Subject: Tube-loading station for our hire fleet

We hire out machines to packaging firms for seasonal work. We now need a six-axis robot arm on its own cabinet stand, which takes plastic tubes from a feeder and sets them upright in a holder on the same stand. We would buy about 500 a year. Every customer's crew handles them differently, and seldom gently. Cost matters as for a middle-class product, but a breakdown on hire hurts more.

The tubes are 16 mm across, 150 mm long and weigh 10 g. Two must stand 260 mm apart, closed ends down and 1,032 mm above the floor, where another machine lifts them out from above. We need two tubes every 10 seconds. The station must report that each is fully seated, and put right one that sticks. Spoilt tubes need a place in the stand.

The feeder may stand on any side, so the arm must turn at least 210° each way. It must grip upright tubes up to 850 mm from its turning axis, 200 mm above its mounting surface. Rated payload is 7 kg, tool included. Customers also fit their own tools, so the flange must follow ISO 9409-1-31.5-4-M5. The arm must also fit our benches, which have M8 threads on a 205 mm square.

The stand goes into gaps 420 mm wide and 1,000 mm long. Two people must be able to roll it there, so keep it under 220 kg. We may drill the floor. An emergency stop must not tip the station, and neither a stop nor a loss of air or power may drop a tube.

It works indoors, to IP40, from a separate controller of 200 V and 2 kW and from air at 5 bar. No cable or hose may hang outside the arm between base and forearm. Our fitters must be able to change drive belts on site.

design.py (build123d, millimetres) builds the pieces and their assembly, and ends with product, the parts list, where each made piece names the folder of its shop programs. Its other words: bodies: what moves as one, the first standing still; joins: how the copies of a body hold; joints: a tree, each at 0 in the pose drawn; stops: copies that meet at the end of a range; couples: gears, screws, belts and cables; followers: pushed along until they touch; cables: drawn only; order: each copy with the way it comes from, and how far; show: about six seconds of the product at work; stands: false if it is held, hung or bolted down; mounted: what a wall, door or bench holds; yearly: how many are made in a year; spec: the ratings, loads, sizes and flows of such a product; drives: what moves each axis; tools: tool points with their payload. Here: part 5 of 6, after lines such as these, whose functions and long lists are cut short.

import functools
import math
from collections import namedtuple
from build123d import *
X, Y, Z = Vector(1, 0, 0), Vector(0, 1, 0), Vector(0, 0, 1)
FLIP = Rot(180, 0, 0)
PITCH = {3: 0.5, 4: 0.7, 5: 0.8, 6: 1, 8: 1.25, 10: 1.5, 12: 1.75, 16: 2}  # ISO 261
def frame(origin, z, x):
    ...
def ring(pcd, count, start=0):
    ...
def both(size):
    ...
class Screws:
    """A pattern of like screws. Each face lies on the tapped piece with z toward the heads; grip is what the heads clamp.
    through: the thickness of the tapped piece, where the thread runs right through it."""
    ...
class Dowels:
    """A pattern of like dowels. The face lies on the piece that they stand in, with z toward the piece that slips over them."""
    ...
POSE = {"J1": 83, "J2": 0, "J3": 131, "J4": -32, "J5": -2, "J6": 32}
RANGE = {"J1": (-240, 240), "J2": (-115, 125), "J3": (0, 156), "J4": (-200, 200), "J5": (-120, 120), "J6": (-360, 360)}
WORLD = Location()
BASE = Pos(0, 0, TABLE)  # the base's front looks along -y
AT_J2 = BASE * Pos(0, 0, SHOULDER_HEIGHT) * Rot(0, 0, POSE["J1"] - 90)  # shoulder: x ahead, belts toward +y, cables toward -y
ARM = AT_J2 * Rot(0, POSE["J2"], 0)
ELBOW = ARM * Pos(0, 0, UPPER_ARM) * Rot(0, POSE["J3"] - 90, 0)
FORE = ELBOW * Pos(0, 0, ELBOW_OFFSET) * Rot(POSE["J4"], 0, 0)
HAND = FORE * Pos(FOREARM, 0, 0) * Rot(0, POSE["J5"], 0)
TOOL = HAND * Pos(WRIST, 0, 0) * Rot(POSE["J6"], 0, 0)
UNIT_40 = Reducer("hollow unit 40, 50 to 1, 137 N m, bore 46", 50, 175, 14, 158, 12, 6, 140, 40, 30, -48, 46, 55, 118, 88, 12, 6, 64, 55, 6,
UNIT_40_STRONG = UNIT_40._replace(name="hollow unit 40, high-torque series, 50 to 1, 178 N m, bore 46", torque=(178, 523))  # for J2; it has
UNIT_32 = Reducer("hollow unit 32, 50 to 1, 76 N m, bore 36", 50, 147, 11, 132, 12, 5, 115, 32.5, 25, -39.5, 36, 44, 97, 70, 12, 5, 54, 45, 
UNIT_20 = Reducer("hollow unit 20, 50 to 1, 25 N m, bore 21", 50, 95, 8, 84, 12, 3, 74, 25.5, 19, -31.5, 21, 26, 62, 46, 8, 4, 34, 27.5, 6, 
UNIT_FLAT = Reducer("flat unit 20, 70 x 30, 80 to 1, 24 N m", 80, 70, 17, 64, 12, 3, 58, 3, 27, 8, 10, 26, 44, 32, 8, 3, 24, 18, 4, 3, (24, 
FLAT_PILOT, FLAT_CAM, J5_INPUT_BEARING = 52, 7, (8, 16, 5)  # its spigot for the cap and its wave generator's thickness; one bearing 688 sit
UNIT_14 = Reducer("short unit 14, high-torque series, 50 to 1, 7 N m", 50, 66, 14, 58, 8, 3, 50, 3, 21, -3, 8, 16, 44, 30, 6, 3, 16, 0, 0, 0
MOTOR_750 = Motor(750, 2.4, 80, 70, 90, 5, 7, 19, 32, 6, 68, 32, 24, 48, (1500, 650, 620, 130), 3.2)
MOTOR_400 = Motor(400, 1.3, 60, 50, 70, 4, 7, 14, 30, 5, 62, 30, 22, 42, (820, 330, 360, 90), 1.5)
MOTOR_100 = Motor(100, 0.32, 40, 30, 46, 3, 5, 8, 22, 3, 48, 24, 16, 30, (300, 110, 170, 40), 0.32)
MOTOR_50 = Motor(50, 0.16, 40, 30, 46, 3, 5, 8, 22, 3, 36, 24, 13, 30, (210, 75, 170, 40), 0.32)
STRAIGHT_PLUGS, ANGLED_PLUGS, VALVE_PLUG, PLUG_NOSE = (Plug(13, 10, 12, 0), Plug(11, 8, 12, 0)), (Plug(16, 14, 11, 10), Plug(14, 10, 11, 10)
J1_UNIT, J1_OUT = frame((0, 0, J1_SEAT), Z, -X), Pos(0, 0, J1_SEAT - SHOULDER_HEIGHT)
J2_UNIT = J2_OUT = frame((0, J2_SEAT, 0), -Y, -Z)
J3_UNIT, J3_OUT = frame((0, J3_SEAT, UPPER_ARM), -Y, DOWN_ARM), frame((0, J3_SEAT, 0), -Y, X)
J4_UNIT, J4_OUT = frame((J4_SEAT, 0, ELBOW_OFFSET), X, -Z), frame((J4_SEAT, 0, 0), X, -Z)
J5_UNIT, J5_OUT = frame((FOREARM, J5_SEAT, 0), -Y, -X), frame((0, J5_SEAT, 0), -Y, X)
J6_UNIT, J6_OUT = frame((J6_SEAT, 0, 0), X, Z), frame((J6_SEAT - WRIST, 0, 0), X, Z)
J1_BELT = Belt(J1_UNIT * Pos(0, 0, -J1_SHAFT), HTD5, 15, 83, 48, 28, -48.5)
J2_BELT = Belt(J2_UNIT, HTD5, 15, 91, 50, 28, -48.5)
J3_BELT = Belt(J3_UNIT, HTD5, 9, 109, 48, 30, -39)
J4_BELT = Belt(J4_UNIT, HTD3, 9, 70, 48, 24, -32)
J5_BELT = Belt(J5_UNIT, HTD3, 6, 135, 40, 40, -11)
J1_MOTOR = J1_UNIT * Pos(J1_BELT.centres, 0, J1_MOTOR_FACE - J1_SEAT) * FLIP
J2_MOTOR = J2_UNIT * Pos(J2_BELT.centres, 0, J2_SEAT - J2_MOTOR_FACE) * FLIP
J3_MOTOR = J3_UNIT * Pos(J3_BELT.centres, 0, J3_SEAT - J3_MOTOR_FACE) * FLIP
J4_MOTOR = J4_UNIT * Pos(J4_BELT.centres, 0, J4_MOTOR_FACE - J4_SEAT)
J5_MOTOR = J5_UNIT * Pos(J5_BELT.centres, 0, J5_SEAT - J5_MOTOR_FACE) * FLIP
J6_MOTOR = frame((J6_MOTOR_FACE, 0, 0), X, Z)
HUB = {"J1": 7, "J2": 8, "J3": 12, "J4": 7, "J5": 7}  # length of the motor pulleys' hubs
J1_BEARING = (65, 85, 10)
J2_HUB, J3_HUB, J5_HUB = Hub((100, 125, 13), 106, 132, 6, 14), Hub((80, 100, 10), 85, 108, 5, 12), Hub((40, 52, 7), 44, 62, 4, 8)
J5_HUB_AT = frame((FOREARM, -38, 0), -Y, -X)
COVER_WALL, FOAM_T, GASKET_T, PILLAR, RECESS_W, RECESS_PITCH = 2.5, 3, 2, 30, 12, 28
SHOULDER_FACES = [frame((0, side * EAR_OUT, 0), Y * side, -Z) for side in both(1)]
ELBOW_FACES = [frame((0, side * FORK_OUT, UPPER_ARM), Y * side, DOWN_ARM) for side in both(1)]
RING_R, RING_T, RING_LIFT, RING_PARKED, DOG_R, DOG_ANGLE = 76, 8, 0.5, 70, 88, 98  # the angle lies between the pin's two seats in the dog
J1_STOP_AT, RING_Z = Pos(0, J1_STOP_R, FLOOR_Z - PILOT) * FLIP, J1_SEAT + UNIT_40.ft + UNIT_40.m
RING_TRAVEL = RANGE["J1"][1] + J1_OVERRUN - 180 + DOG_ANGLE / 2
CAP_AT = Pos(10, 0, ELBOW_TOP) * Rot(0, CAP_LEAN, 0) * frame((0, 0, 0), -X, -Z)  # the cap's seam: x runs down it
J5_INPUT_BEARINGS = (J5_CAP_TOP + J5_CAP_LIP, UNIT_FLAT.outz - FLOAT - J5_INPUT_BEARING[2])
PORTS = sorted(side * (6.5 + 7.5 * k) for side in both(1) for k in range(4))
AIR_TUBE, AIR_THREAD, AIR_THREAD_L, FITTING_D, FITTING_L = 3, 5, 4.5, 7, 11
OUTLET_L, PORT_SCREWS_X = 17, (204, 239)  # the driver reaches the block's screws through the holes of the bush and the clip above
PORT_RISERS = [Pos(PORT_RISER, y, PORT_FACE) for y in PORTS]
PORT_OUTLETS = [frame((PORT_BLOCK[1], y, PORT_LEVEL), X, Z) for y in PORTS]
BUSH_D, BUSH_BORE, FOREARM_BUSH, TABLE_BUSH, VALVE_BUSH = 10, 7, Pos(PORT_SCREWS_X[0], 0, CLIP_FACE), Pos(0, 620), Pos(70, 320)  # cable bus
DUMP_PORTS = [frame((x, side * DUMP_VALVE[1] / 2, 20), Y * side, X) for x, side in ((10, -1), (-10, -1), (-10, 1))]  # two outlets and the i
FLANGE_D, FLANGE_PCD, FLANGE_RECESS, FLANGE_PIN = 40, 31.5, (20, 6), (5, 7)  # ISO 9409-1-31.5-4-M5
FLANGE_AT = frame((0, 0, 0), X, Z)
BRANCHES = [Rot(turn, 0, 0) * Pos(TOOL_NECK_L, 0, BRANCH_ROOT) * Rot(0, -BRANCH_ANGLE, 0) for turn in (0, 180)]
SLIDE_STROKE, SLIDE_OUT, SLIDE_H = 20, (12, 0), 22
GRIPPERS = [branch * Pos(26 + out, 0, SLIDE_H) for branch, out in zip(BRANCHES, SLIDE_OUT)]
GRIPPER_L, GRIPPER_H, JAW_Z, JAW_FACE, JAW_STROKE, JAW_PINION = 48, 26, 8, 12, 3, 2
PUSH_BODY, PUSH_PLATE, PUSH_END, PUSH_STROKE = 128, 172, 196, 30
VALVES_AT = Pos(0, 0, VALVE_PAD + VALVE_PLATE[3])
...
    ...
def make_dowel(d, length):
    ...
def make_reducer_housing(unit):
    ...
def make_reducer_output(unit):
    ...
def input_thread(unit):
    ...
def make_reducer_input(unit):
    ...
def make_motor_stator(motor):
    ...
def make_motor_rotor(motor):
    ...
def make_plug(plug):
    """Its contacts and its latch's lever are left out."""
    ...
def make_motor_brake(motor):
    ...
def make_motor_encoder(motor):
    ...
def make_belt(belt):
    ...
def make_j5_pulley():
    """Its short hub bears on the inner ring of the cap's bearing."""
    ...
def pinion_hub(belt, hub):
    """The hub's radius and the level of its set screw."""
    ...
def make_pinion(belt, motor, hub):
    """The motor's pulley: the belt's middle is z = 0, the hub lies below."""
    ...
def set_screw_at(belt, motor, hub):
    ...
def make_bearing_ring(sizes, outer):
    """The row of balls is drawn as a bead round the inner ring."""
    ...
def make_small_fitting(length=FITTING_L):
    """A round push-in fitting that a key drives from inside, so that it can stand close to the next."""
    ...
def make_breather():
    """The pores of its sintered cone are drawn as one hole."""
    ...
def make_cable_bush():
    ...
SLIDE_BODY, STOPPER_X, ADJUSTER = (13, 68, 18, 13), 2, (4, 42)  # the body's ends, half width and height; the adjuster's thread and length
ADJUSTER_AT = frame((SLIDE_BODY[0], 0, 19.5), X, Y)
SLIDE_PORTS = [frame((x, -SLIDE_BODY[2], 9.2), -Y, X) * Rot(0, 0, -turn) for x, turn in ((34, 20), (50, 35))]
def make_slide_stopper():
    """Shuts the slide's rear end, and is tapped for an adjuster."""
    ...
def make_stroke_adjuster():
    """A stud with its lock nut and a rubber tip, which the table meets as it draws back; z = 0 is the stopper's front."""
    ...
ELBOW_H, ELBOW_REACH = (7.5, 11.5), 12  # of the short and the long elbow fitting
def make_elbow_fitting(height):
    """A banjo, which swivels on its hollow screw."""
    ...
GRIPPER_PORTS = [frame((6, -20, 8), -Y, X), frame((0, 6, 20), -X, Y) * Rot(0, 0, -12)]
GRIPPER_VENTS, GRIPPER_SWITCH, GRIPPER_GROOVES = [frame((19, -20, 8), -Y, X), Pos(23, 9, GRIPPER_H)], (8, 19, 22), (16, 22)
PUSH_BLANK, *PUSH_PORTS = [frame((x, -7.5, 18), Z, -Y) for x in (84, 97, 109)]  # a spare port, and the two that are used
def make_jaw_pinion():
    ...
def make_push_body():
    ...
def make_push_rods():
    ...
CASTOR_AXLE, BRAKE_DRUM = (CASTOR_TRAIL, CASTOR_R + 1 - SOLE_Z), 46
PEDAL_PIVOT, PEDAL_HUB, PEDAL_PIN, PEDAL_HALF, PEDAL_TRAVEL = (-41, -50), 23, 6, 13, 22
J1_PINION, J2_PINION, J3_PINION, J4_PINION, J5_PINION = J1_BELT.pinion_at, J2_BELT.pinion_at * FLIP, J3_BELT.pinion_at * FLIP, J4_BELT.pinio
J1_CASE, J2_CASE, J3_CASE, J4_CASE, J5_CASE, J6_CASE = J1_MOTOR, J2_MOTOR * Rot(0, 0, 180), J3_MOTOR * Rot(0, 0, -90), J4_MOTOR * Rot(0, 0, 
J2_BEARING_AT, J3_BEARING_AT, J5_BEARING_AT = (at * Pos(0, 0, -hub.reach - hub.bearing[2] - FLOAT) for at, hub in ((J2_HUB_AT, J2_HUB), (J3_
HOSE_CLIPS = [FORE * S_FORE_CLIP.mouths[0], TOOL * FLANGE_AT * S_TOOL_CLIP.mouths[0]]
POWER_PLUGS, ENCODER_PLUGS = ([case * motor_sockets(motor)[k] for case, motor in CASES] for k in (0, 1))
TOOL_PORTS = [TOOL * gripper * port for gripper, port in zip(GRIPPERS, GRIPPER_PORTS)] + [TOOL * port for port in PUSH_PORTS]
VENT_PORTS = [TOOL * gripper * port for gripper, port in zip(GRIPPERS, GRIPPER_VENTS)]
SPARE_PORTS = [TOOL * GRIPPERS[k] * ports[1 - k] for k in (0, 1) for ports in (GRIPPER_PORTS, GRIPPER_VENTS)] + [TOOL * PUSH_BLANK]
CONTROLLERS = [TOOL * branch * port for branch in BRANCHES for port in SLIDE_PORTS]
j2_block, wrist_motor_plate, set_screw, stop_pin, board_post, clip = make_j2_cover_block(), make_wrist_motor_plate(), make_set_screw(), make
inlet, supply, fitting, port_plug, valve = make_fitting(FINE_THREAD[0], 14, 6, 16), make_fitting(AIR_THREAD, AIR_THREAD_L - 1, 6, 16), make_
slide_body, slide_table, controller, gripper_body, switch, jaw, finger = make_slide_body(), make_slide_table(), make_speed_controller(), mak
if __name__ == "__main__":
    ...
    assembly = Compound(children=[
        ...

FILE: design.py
        *[place * port_plug for place in [ELBOW * VALVES_AT * port for port in VALVE_BLANKS] + SPARE_PORTS],  # Port plug
        *[place * make_breather() for place in VENT_PORTS],  # Gripper breather
        ELBOW * VALVES_AT * VALVE_SOCKET * make_plug(VALVE_PLUG),  # Terminal plug-1
        *[place * make_elbow_fitting(ELBOW_H[0]) for place in TOOL_PORTS[:3]],  # Cylinder fitting
        TOOL_PORTS[3] * make_elbow_fitting(ELBOW_H[1]),  # Long cylinder fitting-1
        FORE * make_forearm_neck(),  # Forearm neck-1
        FORE * S_J4_SLEEVE.faces[0] * make_j4_sleeve(),  # J4 sleeve-1
        *S_J4_SLEEVE.placed(FORE),  # J4 sleeve screw
        FORE * make_forearm(),  # Forearm-1
        *S_ROOT.placed(FORE),  # Forearm screw
        *D_ROOT.placed(FORE),  # Forearm dowel
        FORE * FORE_FACES[0] * make_forearm_cover(),  # Forearm cover-1
        FORE * FORE_FACES[1] * make_j5_belt_cover(),  # J5 belt cover-1
        *S_FORE_COVER.placed(FORE),  # Forearm cover screw
        *[place * make_cable_bush() for place in (FORE * FOREARM_BUSH, BASE * TABLE_BUSH, BASE * VALVE_BUSH)],  # Cable bush
        FORE * make_port_block(),  # Port block-1
        *S_PORT.placed(FORE),  # Port block screw, thread lock
        *[FORE * place * make_small_fitting(OUTLET_L) for place in PORT_OUTLETS],  # Outlet fitting
        *[FORE * place * fitting for place in PORT_RISERS],  # Inner fitting
        FORE * J5_UNIT * make_reducer_housing(UNIT_FLAT),  # J5 reducer housing-1
        HAND * J5_OUT * make_reducer_output(UNIT_FLAT),  # J5 reducer output-1
        FORE * J5_UNIT * Rot(0, 0, J5_BELT.wheel_turn) * make_reducer_input(UNIT_FLAT),  # J5 wave generator-1
        *S_J5.placed(FORE),  # J5 flange screw
        *S_J5_OUT.placed(HAND),  # J5 output screw, thread lock
        *D_J5.placed(HAND),  # J5 output dowel
        FORE * J5_CASE * make_motor_stator(MOTOR_100),  # J5 motor stator-1
        FORE * J5_CASE * make_motor_brake(MOTOR_100),  # J5 motor brake-1
        FORE * J5_CASE * make_motor_encoder(MOTOR_100),  # J5 motor encoder-1
        FORE * J5_MOTOR * Rot(0, 0, -J5_BELT.pinion_turn) * make_motor_rotor(MOTOR_100),  # J5 motor rotor-1
        *S_J5_MOTOR.placed(FORE),  # J5 motor screw, thread lock
        *S_J5_PLATE.placed(FORE),  # J5 plate screw, thread lock
        FORE * J5_BELT.input_at * make_j5_input_shaft(),  # J5 input shaft-1
        *S_J5_SHAFT.placed(FORE),  # J5 shaft screw, thread lock
        FORE * J5_UNIT * make_j5_cap(),  # J5 cap-1
        *[FORE * J5_UNIT * Pos(0, 0, z) * make_bearing_ring(J5_INPUT_BEARING, True) for z in J5_INPUT_BEARINGS],  # J5 input bearing outer ring
        *[FORE * J5_UNIT * Pos(0, 0, z) * make_bearing_ring(J5_INPUT_BEARING, False) for z in J5_INPUT_BEARINGS],  # J5 input bearing inner ring
        FORE * J5_BELT.input_at * make_j5_pulley(),  # J5 reducer pulley-1
        FORE * J5_BELT.input_at * frame((J5_INPUT_BEARING[0] / 2 - J5_FLAT + 4, 0, J5_BELT.level), X, Y) * set_screw,  # Set screw, thread lock-6
        FORE * J5_PINION * make_pinion(J5_BELT, MOTOR_100, HUB["J5"]),  # J5 motor pulley-1
        FORE * J5_PINION * set_screw_at(J5_BELT, MOTOR_100, HUB["J5"]) * set_screw,  # Set screw, thread lock-5
        FORE * J5_BELT.at * make_belt(J5_BELT),  # J5 belt-1
        FORE * J5_MOTOR * wrist_motor_plate,  # Wrist motor plate-2
        FORE * J5_HUB_AT * make_j5_hub(),  # J5 hub-1
        *S_J5_HUB.placed(FORE),  # J5 hub screw
        FORE * J5_BEARING_AT * make_bearing_ring(J5_HUB.bearing, True),  # J5 bearing outer ring-1
        FORE * J5_BEARING_AT * make_bearing_ring(J5_HUB.bearing, False),  # J5 bearing inner ring-1
        HAND * make_wrist_housing(),  # Wrist housing-1
        HAND * make_wrist_plate(),  # Wrist plate-1
        *S_NOSE.placed(HAND),  # Wrist plate screw
        *D_NOSE.placed(HAND),  # Wrist plate dowel
        HAND * J6_UNIT * make_reducer_housing(UNIT_14),  # J6 reducer housing-1
        TOOL * J6_OUT * make_reducer_output(UNIT_14),  # J6 reducer output-1
        HAND * J6_UNIT * make_reducer_input(UNIT_14),  # J6 wave generator-1
        *S_J6.placed(HAND),  # J6 flange screw
        *S_J6_OUT.placed(TOOL),  # J6 output screw, thread lock
        HAND * J6_CASE * make_motor_stator(MOTOR_50),  # J6 motor stator-1
        HAND * J6_CASE * make_motor_brake(MOTOR_50),  # J6 motor brake-1
        HAND * J6_CASE * make_motor_encoder(MOTOR_50),  # J6 motor encoder-1
        HAND * J6_MOTOR * make_motor_rotor(MOTOR_50),  # J6 motor rotor-1
        *S_J6_MOTOR.placed(HAND),  # J6 motor screw, thread lock
        TOOL * FLANGE_AT * make_tool_flange(),  # Tool flange-1
        TOOL * FLANGE_AT * Pos(FLANGE_PCD / 2, 0, -6) * make_dowel(FLANGE_PIN[0], 12),  # Tool dowel-1
        TOOL * FLANGE_AT * make_tool_neck(),  # Tool neck-1
        *S_TOOL.placed(TOOL),  # Tool screw
        TOOL * make_tool_bracket(),  # Tool bracket-1
        *S_BRACKET.placed(TOOL),  # Bracket screw
        *D_BRACKET.placed(TOOL),  # Bracket dowel
        *[TOOL * branch * slide_body for branch in BRANCHES],  # Slide body
        *[TOOL * branch * make_slide_stopper() for branch in BRANCHES],  # Slide stopper
        TOOL * BRANCHES[0] * ADJUSTER_AT * make_stroke_adjuster(),  # Stroke adjuster-1
        *[place * controller for place in CONTROLLERS],  # Speed controller
        *S_SLIDE.placed(TOOL),  # Slide screw
        *[TOOL * place * slide_table for place in GRIPPERS],  # Slide table
        *[TOOL * place * gripper_body for place in GRIPPERS],  # Gripper body
        *[TOOL * place * Pos(0, side * GRIPPER_SWITCH[1], GRIPPER_SWITCH[2]) * switch for place, side in zip(GRIPPERS, (1, -1))],  # Gripper switch
        *S_GRIPPER.placed(TOOL),  # Gripper screw
        *[TOOL * place * make_jaw_pinion() for place in GRIPPERS],  # Jaw pinion
        *[TOOL * face * jaw for face in S_FINGER.faces[::2]],  # Near jaw
        *[TOOL * face * jaw for face in S_FINGER.faces[1::2]],  # Far jaw
        *[TOOL * face * finger for face in S_FINGER.faces[:2]],  # Upper finger
        TOOL * S_FINGER.faces[2] * make_lower_near_finger(),  # Lower near finger-1
        TOOL * S_FINGER.faces[3] * make_lower_far_finger(),  # Lower far finger-1
        *S_FINGER.placed(TOOL),  # Finger screw, thread lock
        TOOL * make_push_body(),  # Push cylinder-1
        *S_PUSH.placed(TOOL),  # Push cylinder screw
        TOOL * make_push_rods(),  # Push rods-1
        TOOL * make_pusher(),  # Pusher-1
        *S_PUSHER.placed(TOOL),  # Pusher screw
    ])


# ================================================================ pieces
CAST, BAR, STEEL, SHEET = "aluminium A356", "aluminium 6061-T6", "mild steel S235", "steel DC01"
LILAC, LILAC_PLASTIC, DARK, WHITE, ANODISED, ZINC = "#c9c8fa paint", "#c9c8fa plastic", "#62625d paint", "#f6f6f4 paint", "#eceded anodised aluminium", "zinc steel"
pieces = {}


def made(material, finish, *names):
    for name in names:
        pieces[name] = {"folder": name.lower().replace(" ", "_"), "material": material, "finish": finish}


def bought(name, what, material, finish, grams, threads=None, **more):
    pieces[name] = {"bought": what, "material": material, "finish": finish, "grams": grams, **({"threads": threads} if threads else {}), **more}


def threads(places, d, depth, male=False, pitch=None):
    return [{"male": male, "d": d, "pitch": pitch or PITCH[d], "from": place.position, "to": (place * Pos(0, 0, -depth)).position} for place in places]


made(CAST, DARK, "Base", "Connector box")
made(CAST, LILAC, "Shoulder", "Upper arm", "Elbow housing", "Forearm neck", "Forearm", "Wrist housing")
made("ABS", LILAC_PLASTIC, "Shoulder cover", "Elbow cover", "Elbow cap", "Forearm cover", "J5 belt cover", "J2 hood", "J2 plug lid")
made("ABS", "#62625d plastic", "J1 cover", "Terminal cover")
made("PA6", "#62625d plastic", "J1 guard")  # nylon bears the sleeve's rubbing and the thread lock on its screws
made("PA12", "white plastic", "J6 plug retainer")
made("foam", "black rubber", "Shoulder gasket", "Elbow gasket")
made("acetal (POM)", "white plastic", "J1 sleeve", "J4 sleeve", "Deflector", "Edge pad")
made("steel C45", "blackened steel", "J1 input shaft", "J5 input shaft")
made("steel C45", "nickel", "Tool flange")
made("FR4", "green", "Battery board")
made("phenolic laminate", "#f5a614 plastic", "Mounting board")
made(STEEL, ZINC, "J1 motor plate", "J2 motor plate", "J3 motor plate", "Wrist motor plate", "Valve plate", "Connector plate", "Battery lid", "Floor bracket")
made("structural steel S355", ZINC, "J1 stop ring", "J1 striker")
made("alloy steel 42CrMo4", "blackened steel", "Stop pin")
made("rubber", "black rubber", "J1 buffer", "J2 buffer", "J3 buffer")
made(STEEL, WHITE, "Frame post", "Cross rail", "Long rail", "Top pad", "Support button", "Sole plate", "Bracket lug", "Panel strip", "Cabinet floor", "Board angle")
pieces["Sole plate"]["threads"] = threads([Pos(*LEVELLER, SOLE_T / 2)], 16, SOLE_T)
made(STEEL, "#f9bdb2 paint", "Top plate")
made(SHEET, WHITE, "Front panel", "Rear panel", "Side panel", "Service cover", "Bin")
made(BAR, "aluminium", "J2 hub", "J3 hub", "J5 hub", "J5 cap", "J2 cover block", "J3 cover block")
made(BAR, LILAC, "Port block", "Wrist plate")
made(BAR, ANODISED, "Tool neck", "Tool bracket", "Pusher", "Guide block", "Fixture foot", "Fixture post", "Lower shelf", "Upper shelf", "Shelf spacer", "Fixture bar", "Head plate", "Upright", "Sensor block")
made(BAR, "#f3e98c anodised aluminium", "Upper finger")
made(BAR, "#12c4b4 anodised aluminium", "Lower near finger", "Lower far finger", "Nest bar")
made(BAR, "#0562f8 anodised aluminium", "Tall guide", "Short guide")
made(BAR, "#1484f8 anodised aluminium", "Guide cheek")
made("acetal (POM)", "#fbf8d4 plastic", "Stop block")
for pattern in [value for value in globals().values() if isinstance(value, Screws)]:
    if pattern.kind == "pillar":
        bought(pattern.name, f"hexagon standoff M4 x {PILLAR}, male-female, 7 across flats", "steel", ZINC, 9, threads([WORLD], 4, 6, True) + threads([Pos(0, 0, PILLAR)], 4, 8))
    else:
        pieces[pattern.name] = {"bought": f"{pattern.kind} M{pattern.d}x{pattern.length}"}
for pattern in [value for value in globals().values() if isinstance(value, Dowels)]:
    pieces[pattern.name] = {"bought": f"ISO2338 {pattern.d}x{pattern.length}"}
pieces.update({"Base dowel": {"bought": "ISO2338 6x20"}, "Tool dowel": {"bought": "ISO2338 5x12"}, "Set screw, thread lock": {"bought": "ISO4026 M4x4"}, "Foot nut": {"bought": "ISO4032 M16"},
               "Hood insert": {"bought": "INSERT M4x8"}, "Mounting board washer": {"bought": "ISO7089 M5"}, "Floor bracket washer": {"bought": "ISO7089 M10"}})

# Each axis: the links that it joins, its reducer, motor and belt, and its speed in degrees a second
Drive = namedtuple("Drive", "on moves link unit_at motor_at unit motor belt speed")
DRIVES = {
    "J1": Drive("stand", "shoulder", BASE, J1_UNIT, J1_MOTOR, UNIT_40, MOTOR_750, J1_BELT, 360),
    "J2": Drive("shoulder", "upper arm", AT_J2, J2_UNIT, J2_MOTOR, UNIT_40_STRONG, MOTOR_750, J2_BELT, 401),
    "J3": Drive("upper arm", "elbow", ARM, J3_UNIT, J3_MOTOR, UNIT_32, MOTOR_400, J3_BELT, 450),
    "J4": Drive("elbow", "forearm", ELBOW, J4_UNIT, J4_MOTOR, UNIT_20, MOTOR_100, J4_BELT, 337),
    "J5": Drive("forearm", "wrist", FORE, J5_UNIT, J5_MOTOR, UNIT_FLAT, MOTOR_100, J5_BELT, 450),
    "J6": Drive("wrist", "tool", HAND, J6_UNIT, J6_MOTOR, UNIT_14, MOTOR_50, None, 720),
}
for axis, drive in DRIVES.items():
    unit, motor, belt = drive.unit, drive.motor, drive.belt
    name = f"strain wave reducer, {unit.name}, {'output sealed' if unit is UNIT_FLAT else 'sealed'}, with crossed roller bearing"
    bought(f"{axis} reducer housing", name, "alloy steel", "grey steel" if belt else LILAC, unit.grams[0])
    bought(f"{axis} reducer output", name, "bearing steel", "bright steel", unit.grams[1], threads(spots_on(Pos(0, 0, unit.outz), output_spots(unit)), unit.om, 1.6 * unit.om))
    bought(f"{axis} wave generator", name, "alloy steel", "bright steel", unit.grams[2], threads(spots_on(Pos(0, 0, unit.low) * FLIP, ring(unit.ipcd, unit.inn)), unit.im, input_thread(unit)))
    name = f"AC servo motor {motor.watts} W, 200 V, {motor.torque} N m, 6000 rpm, frame {motor.side}, with 24 V brake {motor.holds} N m and absolute encoder"
    for part, finish, grams in zip(("stator", "rotor", "brake", "encoder"), ("black paint", "bright steel", "grey steel", "#b3261e plastic"), motor.grams):
        bought(f"{axis} motor {part}", name, "steel", finish, grams)
    if belt:
        pitch, size = belt.tooth.pitch, f"HTD {belt.tooth.pitch}M"
        radius, level = pinion_hub(belt, HUB[axis])
        bought(f"{axis} belt", f"timing belt {size}, {belt.width} wide, endless, {belt.teeth * pitch} long", "rubber", "black rubber", round(belt.teeth * pitch ** 2 * belt.width / 1500), flexible=True)
        # A stock pulley, which its supplier bores, recesses and drills to order; its round HTD teeth are drawn with straight flanks
        bought(f"{axis} reducer pulley", f"timing pulley {size}, {belt.wheel} teeth, {belt.width} mm belt, flange mounting", "aluminium 6061", "aluminium", round(belt.r1 ** 2 * belt.width / 230))
        bought(f"{axis} motor pulley", f"timing pulley {size}, {belt.pinion} teeth, {belt.width} mm belt, bore {motor.shaft}, keyway", "aluminium 6061", "aluminium", round(belt.r2 ** 2 * (belt.width + 10) / 160),
               threads([frame((radius, 0, level), X, Y)], 4, radius - motor.shaft / 2 - 0.4 * motor.key))
pieces["J5 reducer pulley"].update(bought=f"timing pulley HTD 3M, {J5_BELT.wheel} teeth, {J5_BELT.width} mm belt, bore {J5_INPUT_BEARING[0]}, set screw",
                                   threads=threads([frame((J5_BELT.r1 - 2, 0, J5_BELT.level), X, Y)], 4, J5_BELT.r1 - 2 - J5_INPUT_BEARING[0] / 2))
pieces["J6 motor brake"]["threads"] = threads([J6_CASE.inverse() * mouth for mouth in S_RETAINER.mouths], S_RETAINER.d, S_RETAINER.depth)
for axis, sizes, grams in (("J1", J1_BEARING, 65), ("J2", J2_HUB.bearing, 153), ("J3", J3_HUB.bearing, 75), ("J5", J5_HUB.bearing, 16), ("J5 input", J5_INPUT_BEARING, 2)):
    for part in ("outer", "inner"):
        bought(f"{axis} bearing {part} ring", "thin section bearing {} x {} x {}, radial, sealed".format(*sizes), "bearing steel", "ground steel", grams)
bought("Levelling foot", "levelling foot M16 x 100, swivelling base 80, 800 kg", "steel", ZINC, 520, threads([Pos(0, 0, 130)], 16, 103, True))
# The castors hang 1 mm off the floor while the feet carry the stand
for part, material, finish, grams in (("plate", "steel", "#18e018 paint", 200), ("fork", "steel", "#18e018 paint", 320), ("wheel", "PA6", "dark grey plastic", 180), ("pedal", "PA6", "#f01414 plastic", 20)):
    bought(f"Castor {part}", "twin-wheel swivel castor with latching brake pedal, 50 x 70 nylon, plate 72 x 112, 200 kg", material, finish, grams)
bought("DIN rail", "DIN rail EN 60715 35 x 7.5, 250 long", "steel", ZINC, 85)
bought("Terminal row", "terminal strip for DIN rail, 15 ways, 24 V 10 A", "PA6", "#fbfaa8 plastic", 260)
bought("Tube sensor", "side-view photoelectric sensor, 6 mm shank, class 1 laser, 1.5 mm spot, background suppression set from 20 to 80 mm, 24 V", "brass", "nickel", 18)
bought("Power socket", "rectangular connector, bulkhead socket, size 10 B, 42 pins and earth, 250 V 10 A", "aluminium", "grey paint", 170)
bought("Signal socket", "circular connector, flanged socket, 55 pins, 60 V 3 A", "aluminium", "nickel", 55)
bought("Sensor supply socket", "M12 panel connector, A-coded, 8 pins, power inlet 24 V 2 A, three signals and the dump valve's output", "brass", "nickel", 22, threads([WORLD], FINE_THREAD[0], TOP_T, True, FINE_THREAD[1]))
bought("Earth terminal", "ring terminal M4", "copper", "tin", 1)
bought("Air inlet", "push-in bulkhead union M12 x 1, 6 mm tube, 10 bar", "brass", "nickel", 20, threads([WORLD], FINE_THREAD[0], 14, True, FINE_THREAD[1]))
AIR_STUB = threads([WORLD], AIR_THREAD, AIR_THREAD_L - 1, True)
for part in ("Outlet fitting", "Inner fitting", "Valve fitting"):
    bought(part, "push-in pneumatic fitting M5, 3 mm tube, round, with hexagon socket, 10 bar", "brass", "blackened steel", 2, AIR_STUB)
bought("Cylinder fitting", "push-in pneumatic banjo elbow fitting M5, 3 mm tube, with hexagon socket, 10 bar", "brass", "#a4a2f6 plastic", 3, AIR_STUB)
bought("Long cylinder fitting", "push-in pneumatic banjo elbow fitting M5, long, 3 mm tube, with hexagon socket, 10 bar", "brass", "#a4a2f6 plastic", 4, AIR_STUB)
bought("Supply fitting", "push-in pneumatic fitting M5, 6 mm tube, 10 bar", "brass", "nickel", 5, AIR_STUB)
bought("Port plug", "blanking screw M5 with seal, 10 bar", "brass", "nickel", 1.3, AIR_STUB)
bought("Gripper breather", "breather M5 with sintered filter cone", "brass", "nickel", 3, AIR_STUB)
bought("Angled motor plug", "servo motor connector, angled, keyed and latched, 6 pins, 250 V 15 A", "PA6", "black plastic", 8)
bought("Motor plug", "servo motor connector, straight, keyed and latched, 6 pins, 250 V 8.5 A", "PA6", "black plastic", 3)
bought("Angled encoder plug", "signal connector, angled, keyed and latched, 7 pins, 30 V 1 A", "PA6", "black plastic", 5)
bought("Encoder plug", "signal connector, straight, keyed and latched, 7 pins, 30 V 1 A", "PA6", "black plastic", 2)
bought("Terminal plug", "signal connector, straight, keyed and latched, 12 pins, 30 V 1 A", "PA6", "black plastic", 4)
bought("J1 stop pin", "hardened dowel pin with pulling thread, ISO 8735, 12 x 24", "alloy steel", "ground steel", 19)
bought("Hole plug", "push-in blanking cap for a 10 mm hole", "rubber", "black rubber", 0.8)
bought("Dump valve", "3/2 solenoid valve 24 V 1 W, M5, exhausts at rest, with silencer and spool monitor", "aluminium", "aluminium", 150, threads(DUMP_PORTS, AIR_THREAD, AIR_THREAD_L))
bought("Board post", "board spacer M3 x 8, hexagon, tapped through", "brass", "brass", 1.3, threads([WORLD], 3, PCB_LIFT))
bought("Backup battery", "encoder backup battery, primary ER6 cell in a holder with lead and plug, 3.6 V 2 Ah", "ABS", "black plastic", 30)
bought("Cable bush", "push-in cable bush for a 10 mm hole", "rubber", "black rubber", 0.4)

bought("Trunk grommet", f"brush grommet for a {GROMMET_HOLE} mm hole, bore {GROMMET_BORE}, {PANEL_T} mm panel, rubber rim with nylon bristles", "rubber", "black rubber", 6, flexible=True)
bought("Trunk entry", f"split multi-cable entry with strain relief, snap-in, for a {GROMMET_HOLE} mm hole, {PANEL_T} mm panel", "rubber", "black rubber", 14, flexible=True)
bought("Hose clip", "harness clamp for a 14 mm bundle, cushioned, M4", "steel", ZINC, 6)
bought("Motor cable clip", "harness clamp for a 9 mm bundle, cushioned, M4", "steel", ZINC, 4)
bought("Cable tie", "cable tie 2.5 x 100, nylon, 80 N", "pa66", "natural white nylon", 0.3, flexible=True)
bought("Harness clip", "harness clamp for a 22 mm bundle, cushioned, M5", "steel", ZINC, 14)
for part, grams in (("Valve manifold", 330), ("Solenoid valve", 55)):
    bought(part, "valve terminal, five 5/2 solenoid valves 24 V 0.5 W, bottom ported, with throttles, silencers and four inputs", "aluminium", WHITE, grams)
pieces["Valve manifold"]["threads"] = threads(VALVE_OUTLETS + VALVE_BLANKS + VALVE_SUPPLIES, AIR_THREAD, AIR_THREAD_L)
name = "pneumatic slide table, air cylinder 10 x 20, double-acting"
bought("Slide body", name, "aluminium", "aluminium", 95, threads(SLIDE_PORTS, AIR_THREAD, AIR_THREAD_L))
bought("Slide stopper", name, "aluminium", "#e8862c anodised aluminium", 20, threads([ADJUSTER_AT], ADJUSTER[0], SLIDE_BODY[0] - STOPPER_X))
bought("Stroke adjuster", "stop screw M4 x 42 with rubber tip and lock nut", "steel", "bright steel", 5, threads([WORLD], ADJUSTER[0], SLIDE_BODY[0] - STOPPER_X, True))
bought("Slide table", name, "steel", "bright steel", 65, threads(spots_on(WORLD, S_GRIPPER.spots), 4, 5.6))
bought("Speed controller", f"one-way flow control elbow M5, {AIR_TUBE} mm tube, 10 bar", "brass", "#a4a2f6 plastic", 7, threads([WORLD], 5, 4, True))
name = "parallel gripper, air cylinder 16 x 6, spring closed with 40 N, opened by air, jaws linked by rack and pinion, with a two-point magnetic switch 24 V"
bought("Gripper body", name, "aluminium", "#55565a anodised aluminium", 105, threads(GRIPPER_PORTS + GRIPPER_VENTS, AIR_THREAD, AIR_THREAD_L))
for part in ("Near jaw", "Far jaw"):
    bought(part, name, "steel", "bright steel", 10, threads(spots_on(WORLD, S_FINGER.spots), 3, 6))
bought("Jaw pinion", name, "steel", "bright steel", 0.6)
bought("Gripper switch", name, "PA6", "black plastic", 2)
name = "twin-rod air cylinder 10 x 30, double-acting"
bought("Push cylinder", name, "aluminium", ANODISED, 95, threads(S_PUSH.mouths, 4, S_PUSH.depth) + threads([PUSH_BLANK, *PUSH_PORTS], AIR_THREAD, AIR_THREAD_L))
bought("Push rods", name, "steel", "#f3ee9c paint", 45, threads(S_PUSHER.mouths, 4, 6))

# ================================================================ order of assembly; each step also names the body that its copies belong to
bodies, latched = {"stand": []}, []


def each(name, count):
    return [f"{name}-{k + 1}" for k in range(count)]


def way(link, direction):
    return (link * Pos(direction)).position - link.position


def put(body, copies, link=None, direction=Z, travel=60, **more):
    copies = [copies] if isinstance(copies, str) else list(copies)
    copies = [name if name[0] == "@" or name.rpartition("-")[2].isdigit() else f"{name}-1" for name in copies]
    for owner, name in zip([body] * len(copies) if isinstance(body, str) else body, copies):
        if name[0] != "@":
            bodies.setdefault(owner, []).append(name)
    return [{"put": copies, **({"from": way(link, direction), "travel": travel} if link else {}), **more}]


def screw_in(body, screws, link, faces=None):
    count = len(screws.spots)
    return [step for k, face in enumerate(screws.faces) if faces is None or k in faces
            for step in put(body, screws.copies[k * count:(k + 1) * count], link * face, Z, screws.length + 2)]


def screw_in_sideways(body, screws, link):
    """Each screw is brought in from beside its pattern, and then driven home."""
    return [step for copy, mouth, spot in zip(screws.copies, screws.mouths, screws.spots * len(screws.faces))
            for step in put(body, copy, path=[way(link * mouth, Z) * (screws.length + 1), way(link * mouth, Vector(*spot).normalized()) * 60])]


def group(name, steps, link, direction, travel):
    return [{"group": name, "steps": steps}, *put("", f"@{name}", link, direction, travel)]


def input_body(axis):
    return f"{axis} input" if DRIVES[axis].belt else f"{axis} rotor"


def reducer(axis, *approach):
    drive = DRIVES[axis]
    return put((drive.on, drive.moves, input_body(axis)), (f"{axis} reducer housing", f"{axis} reducer output", f"{axis} wave generator"), *approach)


def dowelled_reducer(axis, dowels, link):
    return reducer(axis) + screw_in(DRIVES[axis].moves, dowels, link)


def plug_in(axis, *way_in):
    """A motor's two plugs come along way_in, and are pushed home."""
    k = list(DRIVES).index(axis)
    names = [f"Angled motor plug-{k + 1}", f"Angled encoder plug-{k + 1}"] if k < 2 else [f"Motor plug-{k - 1}", f"Encoder plug-{k - 1}"]
    latched.extend([name, f"{axis} motor brake-1", "snap"] for name in names)
    return put(DRIVES[axis].on, names, path=[way(POWER_PLUGS[k], Z) * (PLUG_NOSE + 0.5), *way_in])


def bearing(axis, outer, inner, *approach, copy=1):
    return put((outer, inner), (f"{axis} bearing outer ring-{copy}", f"{axis} bearing inner ring-{copy}"), *approach)


def motor_set(axis, plate, screws, pinion_at=None):
    """On the bench, a motor gets its plate and its pulley."""
    drive, rotor = DRIVES[axis], f"{axis} rotor"
    at = drive.link * drive.motor_at
    steps = put([drive.on] * 3 + [rotor], [f"{axis} motor {part}" for part in ("stator", "brake", "encoder", "rotor")])
    steps += put(drive.on, plate, at) + screw_in(drive.on, screws, drive.link)
    if pinion_at:
        steps += put(rotor, f"{axis} motor pulley", at) + put(rotor, f"Set screw, thread lock-{axis[1]}", drive.link * pinion_at, X, 25)
    return steps


def belt_on(axis):
    # The belt is endless: it is hooked over the motor's flanged pulley and slid onto the reducer's, those of J1 and J4 before the harness is threaded
    return put(DRIVES[axis].on, f"{axis} belt", in_place="wound")


def both_sides(body, name, link, faces, travel=60):
    return [step for k, face in enumerate(faces) for step in put(body, f"{name}-{k + 1}", link * face, Z, travel)]


def guide(name, cheeks):
    """On the bench, a guide gets its two cheeks, which are screwed on from behind."""
    return group(name.lower(), [*put(S, name), *put(S, [f"Guide cheek-{k + 1}" for k in cheeks], WORLD, -Y), *screw_in(S, S_CHEEK, WORLD, cheeks)], WORLD, -Y, 60)


S = "stand"
order = [
    *put(S, each("Frame post", 4)), *put(S, each("Long rail", 2), WORLD, -X), *put(S, ["Long rail-3", "Long rail-4"], WORLD, X),
    *put(S, ["Cross rail-1", "Cross rail-3"], WORLD, -Z), *put(S, ["Cross rail-2", "Cross rail-4", "Cross rail-5"], WORLD),
    *put(S, each("Sole plate", 4), WORLD, -Z), *put(S, each("Bracket lug", 4), WORLD, -Z), *put(S, each("Top pad", len(TOP_PADS)) + each("Support button", 2), WORLD),
    *put(S, "Cabinet floor", WORLD, X, 360), *put(S, "Board angle", WORLD, X, 200),
    *[step for k, face in enumerate(END_FACES + SIDE_FACES) for step in put(S, each("Panel strip", 8)[2 * k:2 * k + 2], face)],
    *[step for k in range(1, 5) for step in put((S, f"castor {k}", f"castor wheel {k}", f"castor pedal {k}"), [f"Castor {part}-{k}" for part in ("plate", "fork", "wheel", "pedal")], WORLD, -Z)], *screw_in_sideways(S, S_CASTOR, WORLD),
    *put(S, each("Levelling foot", 4), WORLD, -Z), *put(S, each("Foot nut", 4), path=[Z * 100, X * 360]),
    *both_sides(S, "Floor bracket", WORLD, S_FLOOR.faces), *both_sides(S, "Floor bracket washer", WORLD, S_FLOOR.mouths), *screw_in(S, S_FLOOR, WORLD),
    *group("terminals", [*put(S, "Mounting board"), *put(S, "DIN rail", BOARD_AT), *screw_in(S, S_RAIL, BOARD_AT), *put(S, "Terminal row", BOARD_AT)], BOARD_AT, Z, 200),
    *put(S, each("Mounting board washer", 2), BOARD_AT), *screw_in(S, S_BOARD, BOARD_AT),
    *put(S, "Front panel", END_FACES[0]), *put(S, "Rear panel", END_FACES[1]), *screw_in(S, S_END_PANEL, WORLD),
    *put(S, "Top plate", WORLD), *screw_in(S, S_TOP, WORLD), *put(S, [*each("Guide block", 2), *each("Base dowel", 2), *D_FIXTURE.copies, "Cable bush-2", "Cable bush-3", "Sensor supply socket"], WORLD),
    *screw_in(S, S_GUIDE, BASE), *put(S, "Dump valve", WORLD), *screw_in(S, S_DUMP, BASE), *put(S, ["Supply fitting-3", "Supply fitting-4"], WORLD, -Y, 20), *put(S, "Supply fitting-5", WORLD, Y, 30),
    # base and J1
    *group("base", [
        *put(S, "Base"), *put(S, each("J1 buffer", 2), BASE),
        *group("J1 gear", [*dowelled_reducer("J1", D_J1, AT_J2), *put("J1 input", "J1 input shaft", BASE, -Z), *screw_in_sideways("J1 input", S_J1_SHAFT, BASE), *bearing("J1", S, "J1 input", BASE, -Z)], BASE, Z, 220),
        *screw_in(S, S_J1, BASE), *put("J1 input", "J1 reducer pulley", BASE, -Z), *screw_in("J1 input", S_J1_PULLEY, BASE),
        *group("J1 motor", motor_set("J1", "J1 motor plate", S_J1_MOTOR, J1_PINION), BASE, -X, 100), *screw_in(S, S_J1_PLATE, BASE), *belt_on("J1"),
        *put(S, "J1 guard", BASE, -Z), *screw_in(S, S_GUARD, BASE),
    ], BASE, Z, 60), *screw_in(S, S_BASE, BASE),
    # shoulder and J2
    *group("stop ring", [*put("stop ring", "J1 stop ring"), *put("stop ring", "J1 striker", BASE, -Z)], BASE, Z, 60),
    *group("shoulder", [*put("shoulder", "Shoulder"), *put("shoulder", "J1 stop pin", AT_J2, -Z)], AT_J2, Z, 60),
    *screw_in("shoulder", S_J1_OUT, AT_J2), *put("shoulder", "J1 sleeve", AT_J2, Z, 480), *screw_in("shoulder", S_J1_SLEEVE, AT_J2),
    # With the shoulder still empty, the trunk goes down the sleeve, its bare crimp contacts first, then down through the grommet of the loose service cover and up through its other hole.
    # A hand in the service opening leads it on to the base's rear window and clips it. The cover then slides up the loop. With J1 at zero and the loop untwisted, the entry closes on the trunk's mark
    *put(S, "Harness clip-3", BASE, -Z, 140), *screw_in(S, S_BASE_CLIP, BASE),
    *group("service cover", [*put(S, "Service cover"), *put(S, "Trunk grommet", WORLD, -Z, 10)], WORLD, -Z, 80), *screw_in(S, S_SERVICE, BASE), *put(S, "Trunk entry", WORLD, -Z, 20),
    *group("J2 motor", motor_set("J2", "J2 motor plate", S_J2_MOTOR, J2_PINION), AT_J2, Y, 150), *screw_in("shoulder", S_J2_PLATE, AT_J2),
    *group("hood", [*put("shoulder", "J2 hood"), *put("shoulder", each("Hood insert", 2), AT_J2, -Y)], AT_J2, Z, 250), *put("shoulder", S_HOOD.copies[:2], AT_J2, -Y),
    *group("upper arm", [*put("upper arm", "Upper arm"), *put("upper arm", each("J2 buffer", 2), ARM, -Y), *bearing("J2", "upper arm", "shoulder", ARM, -Y)], ARM, Z, 220),
    *group("J2 gear", dowelled_reducer("J2", D_J2, ARM), AT_J2, Y, 80), *screw_in("shoulder", S_J2, AT_J2), *put("shoulder", each("J2 cover block", 2), AT_J2, Y), *screw_in("shoulder", S_J2_BLOCK, AT_J2),
    *screw_in("upper arm", S_J2_OUT, ARM), *put("shoulder", "J2 hub", AT_J2, -Y, 80), *screw_in("shoulder", S_J2_HUB, AT_J2), *put("shoulder", "Stop pin-1", AT_J2, -Y),
    *put("J2 input", "J2 reducer pulley", AT_J2, Y), *screw_in("J2 input", S_J2_PULLEY, AT_J2), *belt_on("J2"),
    # elbow, J3 and J4
    *group("elbow", [*put("elbow", "Elbow housing"), *put("elbow", each("J3 buffer", 2), ARM, -Y), *bearing("J3", "elbow", "upper arm", ARM, -Y)], ARM, Z, 200),
    *group("J3 gear", dowelled_reducer("J3", D_J3, ELBOW), ARM, Y, 60), *screw_in("upper arm", S_J3, ARM), *put("upper arm", "J3 cover block", ARM, Y), *screw_in("upper arm", S_J3_BLOCK, ARM),
    *screw_in("elbow", S_J3_OUT, ELBOW), *put("upper arm", "J3 hub", ARM, -Y), *screw_in("upper arm", S_J3_HUB, ARM), *put("upper arm", "Stop pin-2", ARM, -Y),
    *group("J3 motor", motor_set("J3", "J3 motor plate", S_J3_MOTOR, J3_PINION), ARM, Y, 130), *screw_in("upper arm", S_J3_PLATE, ARM),
    *put("J3 input", "J3 reducer pulley", ARM, Y), *screw_in("J3 input", S_J3_PULLEY, ARM), *belt_on("J3"),
    *group("J4 gear", [*dowelled_reducer("J4", D_J4, FORE), *put("J4 input", "J4 reducer pulley", ELBOW, -X), *screw_in("J4 input", S_J4_PULLEY, ELBOW)], ELBOW, X, 60), *screw_in("elbow", S_J4, ELBOW),
    {"group": "J4 motor", "steps": motor_set("J4", "Wrist motor plate-1", S_J4_MOTOR, J4_PINION)}, *put("", "@J4 motor", path=[way(ELBOW, -X) * 70, way(ELBOW * CAP_AT, Z) * 120]),
    *screw_in("elbow", S_J4_PLATE, ELBOW), *belt_on("J4"),
    # forearm, wrist, J5 and J6
    *put("forearm", "Forearm neck", FORE, X), *screw_in("forearm", S_J4_OUT, FORE), *put("forearm", "J4 sleeve", FORE, X, 130), *screw_in("forearm", S_J4_SLEEVE, FORE),
    *screw_in("forearm", D_ROOT, FORE), *put("forearm", "Forearm", FORE, X), *screw_in("forearm", S_ROOT, FORE),
    *group("ports", [*put("forearm", "Port block"), *put("forearm", each("Outlet fitting", len(PORTS)), FORE, X), *put("forearm", each("Inner fitting", len(PORTS)), FORE)], FORE, -Z, 30),
    *put("forearm", S_PORT.copies, path=[way(FORE, Z) * 30, way(FORE, -Y) * 60]), *put("forearm", "Cable bush-1", FORE),
    *group("wrist", [*put("wrist", "Wrist housing"), *screw_in("wrist", D_NOSE, HAND), *bearing("J5", "wrist", "forearm", HAND, -Y)], FORE, X, 100),
    *group("J5 gear", [
        *dowelled_reducer("J5", D_J5, HAND), *put("J5 input", "J5 input shaft", FORE, Y), *screw_in("J5 input", S_J5_SHAFT, FORE), *bearing("J5 input", "wrist", "J5 input", FORE, -Y, copy=2),
    ], FORE, Y, 60),
    *group("J5 cap", [*put("forearm", "J5 cap"), *bearing("J5 input", "forearm", "J5 input", FORE, -Y)], FORE, Y, 40),
    *screw_in("forearm", S_J5, FORE), *screw_in("wrist", S_J5_OUT, HAND), *put("forearm", "J5 hub", FORE, -Y), *screw_in("forearm", S_J5_HUB, FORE),
    *group("J5 motor", motor_set("J5", "Wrist motor plate-2", S_J5_MOTOR, J5_PINION), FORE, Y, 120), *screw_in("forearm", S_J5_PLATE, FORE),
    *put("J5 input", "J5 reducer pulley", FORE, Y), *put("J5 input", "Set screw, thread lock-6", FORE * J5_BELT.input_at, X, 25), *belt_on("J5"),
    *group("J6 motor", motor_set("J6", "Wrist plate", S_J6_MOTOR), HAND, X, 90), *screw_in("wrist", S_NOSE, HAND),
    *reducer("J6", HAND, X), *screw_in("wrist", S_J6, HAND), *group("flange", [*put("tool", "Tool flange"), *put("tool", "Tool dowel", TOOL, X)], TOOL, X, 40), *screw_in("tool", S_J6_OUT, TOOL),
    # harness and connector box
    *plug_in("J1", -X * 70), *plug_in("J2", Z * 24, way(AT_J2, X) * 90), *plug_in("J3", way(ARM, -Y) * 120),
    # The cables of J5 and J6 pass J4's sleeve with bare crimp contacts, and get their plugs' shells in the forearm
    *plug_in("J4", way(ELBOW, -X) * 46, way(ELBOW * CAP_AT, Z) * 80), *plug_in("J5", way(FORE, -Y) * 60), *plug_in("J6", way(HAND, -Y) * 40),
    *put("wrist", "J6 plug retainer", HAND, -Y), *screw_in("wrist", S_RETAINER, HAND), *put("wrist", "Cable tie", in_place="tied"),
    *put("forearm", "Motor cable clip", path=[way(FORE, X) * 10, way(FORE, -Z) * 14, way(FORE, -Y) * 60]), *screw_in("forearm", S_J4_CLIP, FORE),
    *put("elbow", "Harness clip-4", ELBOW * CAP_AT), *screw_in("elbow", S_ELBOW_CLIP, ELBOW),
    *put("shoulder", "Harness clip-1", AT_J2, -Y), *screw_in("shoulder", S_J2_CLIP, AT_J2), *put("upper arm", "Harness clip-2", ARM, -Y), *screw_in("upper arm", S_J3_CLIP, ARM),
    {"group": "plug lid", "steps": [*put("shoulder", "J2 plug lid"), *put("shoulder", each("Hood insert", 4)[2:], AT_J2, -Y)]},
    *put("", "@plug lid", path=[Z * 2.5, way(AT_J2 * Rot(0, -22, 0), X) * 90]), *put("shoulder", S_HOOD.copies[2:], AT_J2, -Y),
    *put(S, "Connector box", BOX_AT), *screw_in(S, S_BOX, BASE),

    *group("connectors", [
        *put(S, "Connector plate"), *put(S, ["Power socket", "Signal socket", "Earth terminal-1", *each("Air inlet", 2)], BOX_AT), *put(S, "Earth terminal-2", BOX_AT, -Z),
        *screw_in(S, S_POWER, BOX_AT), *screw_in(S, S_SOCKET, BOX_AT), *screw_in(S, S_EARTH, BOX_AT),
    ], BOX_AT, Z, 60), *screw_in(S, S_END_PLATE, BOX_AT),
    *group("battery", [
        *put(S, "Battery lid"), *put(S, [*each("Board post", 4), "Backup battery"], BOX_AT * PCB_AT), *screw_in(S, S_PCB_POST, BOX_AT), *screw_in(S, S_BATTERY, BOX_AT),
        *put(S, "Battery board", BOX_AT * PCB_AT), *screw_in(S, S_PCB, BOX_AT),
    ], BOX_AT * BOX_LID, Z, 60), *screw_in(S, S_LID, BOX_AT),
    # valves: their lines are drawn up through the window by their slack and plugged in, and are laid back in their loop before the elbow's cap goes on
    *put("elbow", "Valve plate", ELBOW), *screw_in("elbow", S_VALVE_PLATE, ELBOW),
    *group("valves", [
        *put("elbow", ["Valve manifold", *each("Solenoid valve", 5)]),
        *put("elbow", [*each("Valve fitting", len(PORTS)), *each("Supply fitting", 2), *each("Port plug", 2), "Terminal plug"], ELBOW, -Z, 20),
    ], ELBOW, Z, 60), *screw_in("elbow", S_MANIFOLD, ELBOW),
    # covers
    *put(S, "J1 cover", BASE, -X, 90), *screw_in(S, S_SIDE_COVER, BASE), *screw_in(S, S_SIDE_TOE, BASE),
    *screw_in("shoulder", P_SHOULDER, AT_J2), *both_sides("shoulder", "Shoulder gasket", AT_J2, SHOULDER_FACES), *both_sides("shoulder", "Shoulder cover", AT_J2, SHOULDER_FACES), *screw_in("shoulder", S_SHOULDER_COVER, AT_J2),
    *screw_in("upper arm", P_ELBOW, ARM), *both_sides("upper arm", "Elbow gasket", ARM, ELBOW_FACES), *both_sides("upper arm", "Elbow cover", ARM, ELBOW_FACES), *screw_in("upper arm", S_ELBOW_COVER, ARM),
    *put("elbow", "Elbow cap", ELBOW, -X, 110), *screw_in("elbow", S_CAP, ELBOW),
    *put("forearm", "Forearm cover", FORE, -Y), *put("forearm", "J5 belt cover", FORE, Y), *screw_in("forearm", S_FORE_COVER, FORE),
    # tool
    *put("tool", "Tool neck", TOOL, X), *screw_in("tool", S_TOOL, TOOL), *screw_in("tool", D_BRACKET, TOOL),
    *group("bracket", [
        *put("tool", "Tool bracket"),
        *group("push cylinder", [*put(("tool", "pusher"), ("Push cylinder", "Push rods")), *put("tool", ["Cylinder fitting-3", "Long cylinder fitting", "Port plug-7"], TOOL, Z, 20)], TOOL, X, 80),
        *screw_in("tool", S_PUSH, TOOL),
    ], TOOL, X, 60), *screw_in("tool", S_BRACKET, TOOL),
    *put("pusher", "Pusher", TOOL, X), *screw_in("pusher", S_PUSHER, TOOL),
    *put("forearm", "Hose clip-1", HOSE_CLIPS[0]), *screw_in("forearm", S_FORE_CLIP, FORE), *put("tool", "Hose clip-2", HOSE_CLIPS[1]), *screw_in("tool", S_TOOL_CLIP, TOOL * FLANGE_AT),
]
SIDES, FINGERS = ("upper", "lower"), [*each("Upper finger", 2), "Lower near finger", "Lower far finger"]
for k, side in enumerate(SIDES):
    at, slide, jaws, pair = TOOL * BRANCHES[k], f"{side} slide", (f"{side} near jaw", f"{side} far jaw"), (2 * k + 1, 2 * k + 2)
    order += group(slide, [
        *put(("tool", "tool", slide), [f"Slide {part}-{k + 1}" for part in ("body", "stopper", "table")]), *(put("tool", "Stroke adjuster", at, -X, 30) if side == "upper" else []),
    ], at, Z, 60) + screw_in("tool", S_SLIDE, TOOL, [k]) + put("tool", [f"Speed controller-{n}" for n in pair], at, -Y, 20)
    fittings = zip((f"Cylinder fitting-{k + 1}", f"Gripper breather-{k + 1}", *[f"Port plug-{n + 2}" for n in pair]), (TOOL_PORTS[k], VENT_PORTS[k], *SPARE_PORTS[2 * k:]))
    order += group(f"{side} gripper", [
        *put((slide, slide, f"{side} pinion", *jaws), [f"{part}-{k + 1}" for part in ("Gripper body", "Gripper switch", "Jaw pinion", "Near jaw", "Far jaw")]),
        *[step for copy, port in fittings for step in put(slide, copy, port, Z, 20)],
    ], at, Z, 60) + screw_in(slide, S_GRIPPER, TOOL, [k])
    for n, body in enumerate(jaws):
        order += put(body, FINGERS[2 * k + n], TOOL * S_FINGER.faces[2 * k + n]) + screw_in(body, S_FINGER, TOOL, [2 * k + n])
order += group("fixture", [
    *put(S, "Fixture post"), *screw_in(S, D_POST_FOOT, WORLD), *screw_in(S, D_POST_TOP, WORLD),
    *put(S, "Fixture foot", WORLD, -Z), *screw_in(S, S_POST_FOOT, WORLD), *put(S, "Lower shelf", WORLD), *screw_in(S, S_POST_TOP, WORLD),
    *put(S, each("Sensor block", 2), WORLD, -Z), *screw_in(S, S_SENSOR, WORLD), *put(S, each("Shelf spacer", 2), WORLD), *put(S, "Upper shelf", WORLD),
    *put(S, each("Fixture bar", 2), WORLD), *screw_in(S, D_BAR, WORLD), *screw_in(S, S_BAR, WORLD), *screw_in(S, D_NEST, WORLD), *screw_in(S, D_HEAD, WORLD),
    *put(S, "Tube sensor-1", WORLD, X), *put(S, "Tube sensor-2", WORLD, -X), *screw_in(S, S_TUBE_SENSOR, WORLD),
    *guide("Tall guide", (0, 1)), *guide("Short guide", (2, 3)), *put(S, ["Nest bar", "Stop block", "Head plate"], WORLD, -Y), *screw_in(S, S_BLOCK, WORLD), *screw_in(S, S_HEAD, WORLD),
    *put(S, "Upright", WORLD, Y), *screw_in(S, S_UPRIGHT, WORLD), *put(S, "Deflector", WORLD, X), *screw_in(S, S_DEFLECTOR, WORLD), *put(S, "Edge pad", WORLD, -X), *screw_in(S, S_EDGE_PAD, WORLD),
], WORLD, Z, 60) + screw_in(S, S_FIXTURE, WORLD)
# The cabinet's sides stay open until the wiring is done
order += put(S, each("Hole plug", 4), WORLD, -Z, 10)
order += put(S, "Terminal cover", BOARD_AT) + screw_in(S, S_TERMINAL, BOARD_AT)
order += put(S, "Bin", WORLD, -X, 300) + both_sides(S, "Side panel", WORLD, SIDE_FACES) + screw_in(S, S_SIDE_PANEL, WORLD)

# ================================================================ joins, joints and drives
# Pads and buttons are tacked with the top plate screwed to them, so that its countersunk screws find their threads. J2's peak torque tilts the base on them by 0.2 mrad
# A sole plate has a 3 mm seam along both sides of its long rail and its cross rail as well as round its post, 640 mm in all
WELDS = {  # MAG: for each kind of tube, the pieces on it, with the tubes that each copy meets
    "Frame post": {
        "Cross rail": {1: (1, 3), 2: (1, 3), 3: (2, 4), 4: (2, 4)}, "Long rail": {1: (1, 2), 2: (1, 2), 3: (3, 4), 4: (3, 4)}, "Top pad": {1: (1,), 2: (2,), 3: (3,), 4: (4,)},
        "Sole plate": {1: (3,), 2: (1,), 3: (2,), 4: (4,)}, "Panel strip": {1: (3,), 2: (1,), 3: (2,), 4: (4,), 5: (1,), 6: (2,), 7: (4,), 8: (3,)},
    },
    "Long rail": {
        "Sole plate": {1: (3,), 2: (1,), 3: (1,), 4: (3,)}, "Bracket lug": {1: (3,), 2: (3,), 3: (1,), 4: (1,)}, "Top pad": {5: (2,), 6: (2,), 7: (4,), 8: (4,)},
        "Cross rail": {5: (2, 4)}, "Cabinet floor": {1: (1, 3)},
    },
    "Cross rail": {"Sole plate": {1: (1,), 2: (1,), 3: (3,), 4: (3,)}, "Support button": {1: (5,), 2: (5,)}},
}
joins = [[f"{name}-{k}", f"{tube}-{n}", "weld"] for tube, names in WELDS.items() for name, copies in names.items() for k, tubes in copies.items() for n in tubes]
joins += [["Board angle-1", "Cabinet floor-1", "weld"]]
joins += [["Bin-1", "Cabinet floor-1", "rests"], ["Terminal row-1", "DIN rail-1", "snap"], ["Base dowel-1", "Top plate-1", "press"], ["Base dowel-2", "Top plate-1", "press"],
          ["Cable bush-1", "Forearm-1", "press"], ["Cable bush-2", "Top plate-1", "press"], ["Tool dowel-1", "Tool flange-1", "press"]]  # the tool's dowel is m6 in H7, drawn at its nominal size
joins += [[insert, f"J2 {part}-1", "press"] for insert, part in zip(each("Hood insert", 4), ("hood", "hood", "plug lid", "plug lid"))]  # knurled, and pressed in hot
DOWELLED = [(D_ROOT, "Forearm neck"), (D_NOSE, "Wrist housing"), (D_BRACKET, "Tool neck"), (D_FIXTURE, "Top plate"), (D_POST_FOOT, "Fixture post"), (D_POST_TOP, "Fixture post")]
joins += [[copy, f"{host}-1", "press"] for dowels, host in DOWELLED for copy in dowels.copies]
joins += [[copy, bar, "press"] for dowels in (D_BAR, D_NEST, D_HEAD) for copy, bar in zip(dowels.copies, each("Fixture bar", 2))]
joins += [["J1 stop pin-1", "Shoulder-1", "press"], ["Stop pin-1", "Shoulder-1", "press"], ["Stop pin-2", "Upper arm-1", "press"], ["J1 striker-1", "J1 stop ring-1", "weld"]]
joins += [[copy, "Top plate-1", "press"] for copy in ("Cable bush-3", *each("Hole plug", 4))]
joins += [[copy, "Service cover-1", "snap"] for copy in ("Trunk grommet-1", "Trunk entry-1")]
joins += [[buffer, f"{host}-1", "glue"] for axis, host in (("J1", "Base"), ("J2", "Upper arm"), ("J3", "Elbow housing")) for buffer in each(f"{axis} buffer", 2)]
joins += [*latched, ["Terminal plug-1", "Valve manifold-1", "snap"], ["Cable tie-1", "J6 plug retainer-1", "tie"]]
# Retaining compound of medium strength holds the ring that turns under its load, and is put on at the bench; the other ring floats
joins += [["J1 bearing inner ring-1", "J1 input shaft-1", "glue"]] + [[copy, "J5 input shaft-1", "glue"] for copy in each("J5 input bearing inner ring", 2)]
joins += [["J5 input bearing outer ring-1", "J5 cap-1", "glue"]]  # this one is bonded by both rings, and locates the shaft
joins += [[f"{axis} bearing outer ring-1", f"{link}-1", "glue"] for axis, link in (("J2", "Upper arm"), ("J3", "Elbow housing"), ("J5", "Wrist housing"))]

# Stretched level with 7 kg and the tool, J2 bears 142 N m: 80% of its reducer's rating, 66% of its motor's at rest (95% as it lifts), and half of what its brake holds (286 N m)
EFFICIENCY, OVERLOAD = 0.7, 3  # of a strain wave unit; of a servo motor
AXES = {"J1": (BASE, Z), "J2": (ARM, Y), "J3": (ELBOW, Y), "J4": (FORE, X), "J5": (HAND, Y), "J6": (TOOL, X)}
joints, couples, drives = [], [], []
# The ranges are the controller's. J1 to J3 have stops behind them, the wrist meets the forearm's fork, and J4 and J6 have the software limits alone
for axis, drive in DRIVES.items():
    hinge = {"type": "hinge", "on": drive.on, "at": AXES[axis][0].position, "axis": way(*AXES[axis])}
    joints.append({**hinge, "name": axis, "moves": drive.moves, "range": [end - POSE[axis] for end in RANGE[axis]]})
    joints.append({**hinge, "name": input_body(axis), "moves": input_body(axis)})
    couples.append({"follows": input_body(axis), "drive": axis, "ratio": -drive.unit.ratio, "between": [f"{axis} wave generator-1", f"{axis} reducer output-1"], "unit": True})
    torque = drive.motor.torque * drive.unit.ratio * EFFICIENCY
    if drive.belt:
        torque *= drive.belt.wheel / drive.belt.pinion
        joints.append({**hinge, "name": f"{axis} rotor", "moves": f"{axis} rotor", "at": (drive.link * drive.motor_at).position})
        couples.append({"follows": f"{axis} rotor", "drive": f"{axis} input", "between": [f"{axis} motor pulley-1", f"{axis} reducer pulley-1"], "belt": f"{axis} belt-1"})
    drives.append({"joint": axis, "by": [f"{axis} motor stator-1", f"{axis} motor rotor-1"], "speed": drive.speed, "brake": True,
                   "rated": round(min(torque, drive.unit.torque[0]), 1), "peak": round(min(OVERLOAD * torque, drive.unit.torque[1]), 1)})
for k, side in enumerate(SIDES):  # air at 0.5 MPa on the rods' side; a gripper's spring closes it with 40 N, and 100 N of air opens it
    at, slide = TOOL * GRIPPERS[k], f"{side} slide"
    joints.append({"name": slide, "type": "slide", "on": "tool", "moves": slide, "at": at.position, "axis": way(at, X), "range": [-SLIDE_OUT[k], SLIDE_STROKE - SLIDE_OUT[k]]})
    for jaw_name, direction in ((f"{side} near jaw", Y), (f"{side} far jaw", -Y)):
        joints.append({"name": jaw_name, "type": "slide", "on": slide, "moves": jaw_name, "at": (at * Pos(GRIPPER_L, 0, JAW_Z)).position, "axis": way(at, direction), "range": [0, JAW_STROKE]})
    joints.append({"name": f"{side} pinion", "type": "hinge", "on": slide, "moves": f"{side} pinion", "at": (at * Pos(GRIPPER_L - 7, 0, JAW_Z)).position, "axis": way(at, X)})
    couples.append({"follows": f"{side} pinion", "drive": f"{side} near jaw", "ratio": -math.degrees(1 / JAW_PINION), "between": [f"Jaw pinion-{k + 1}", f"Near jaw-{k + 1}"], "unit": True})
    couples.append({"follows": f"{side} far jaw", "drive": f"{side} pinion", "ratio": -math.radians(JAW_PINION), "between": [f"Far jaw-{k + 1}", f"Jaw pinion-{k + 1}"], "unit": True})
    drives.append({"joint": slide, "by": [f"Slide body-{k + 1}", f"Slide table-{k + 1}"], "rated": 32, "peak": 32, "speed": 200})
    drives.append({"joint": f"{side} near jaw", "by": [f"Gripper body-{k + 1}", f"Near jaw-{k + 1}"], "rated": 40, "peak": 40, "speed": 60})
joints.append({"name": "pusher", "type": "slide", "on": "tool", "moves": "pusher", "at": (TOOL * Pos(PUSH_BODY, 0, 0)).position, "axis": way(TOOL, X), "range": [-PUSH_STROKE, 0]})
drives.append({"joint": "pusher", "by": ["Push cylinder-1", "Push rods-1"], "rated": 50, "peak": 50, "speed": 200})
ring_ends = [end - RING_PARKED for end in both(RING_TRAVEL)]
joints.append({"name": "stop ring", "type": "hinge", "on": S, "moves": "stop ring", "at": (BASE * Pos(0, 0, RING_Z)).position, "axis": Z, "range": ring_ends})
stops = [{"joint": "stop ring", "at": end, "between": ["J1 striker-1", buffer]} for end, buffer in zip(ring_ends, each("J1 buffer", 2))]
followers = [{"joint": "stop ring", "between": ["J1 stop ring-1", "J1 stop pin-1"], "pushed": True}]
for k, sole in enumerate(SOLES, 1):
    at = sole * Pos(*CASTOR)
    joints.append({"name": f"castor {k}", "type": "hinge", "on": S, "moves": f"castor {k}", "at": at.position, "axis": Z})
    joints.append({"name": f"castor wheel {k}", "type": "hinge", "on": f"castor {k}", "moves": f"castor wheel {k}", "at": (at * Pos(0, *CASTOR_AXLE)).position, "axis": X})
    pedal, pair = f"castor pedal {k}", [f"Castor pedal-{k}", f"Castor fork-{k}"]
    joints.append({"name": pedal, "type": "hinge", "on": f"castor {k}", "moves": pedal, "at": (at * Pos(0, *PEDAL_PIVOT)).position, "axis": way(at, X), "range": [-PEDAL_TRAVEL, 0], "holds_by": pair})
    stops += [{"joint": pedal, "at": end, "between": pair} for end in (-PEDAL_TRAVEL, 0)]


# ================================================================ cables and hoses
LINKS = {S: BASE, "shoulder": AT_J2, "upper arm": ARM, "elbow": ELBOW, "forearm": FORE, "wrist": HAND, "tool": TOOL}


def route(body, *stations, link=None):
    """Each station is x, y, z and a direction, in the link's coordinates."""
    link = link or LINKS[body]
    return [[body, (link * Pos(*station[:3])).position, way(link, Vector(*station[3:]).normalized())] for station in stations]
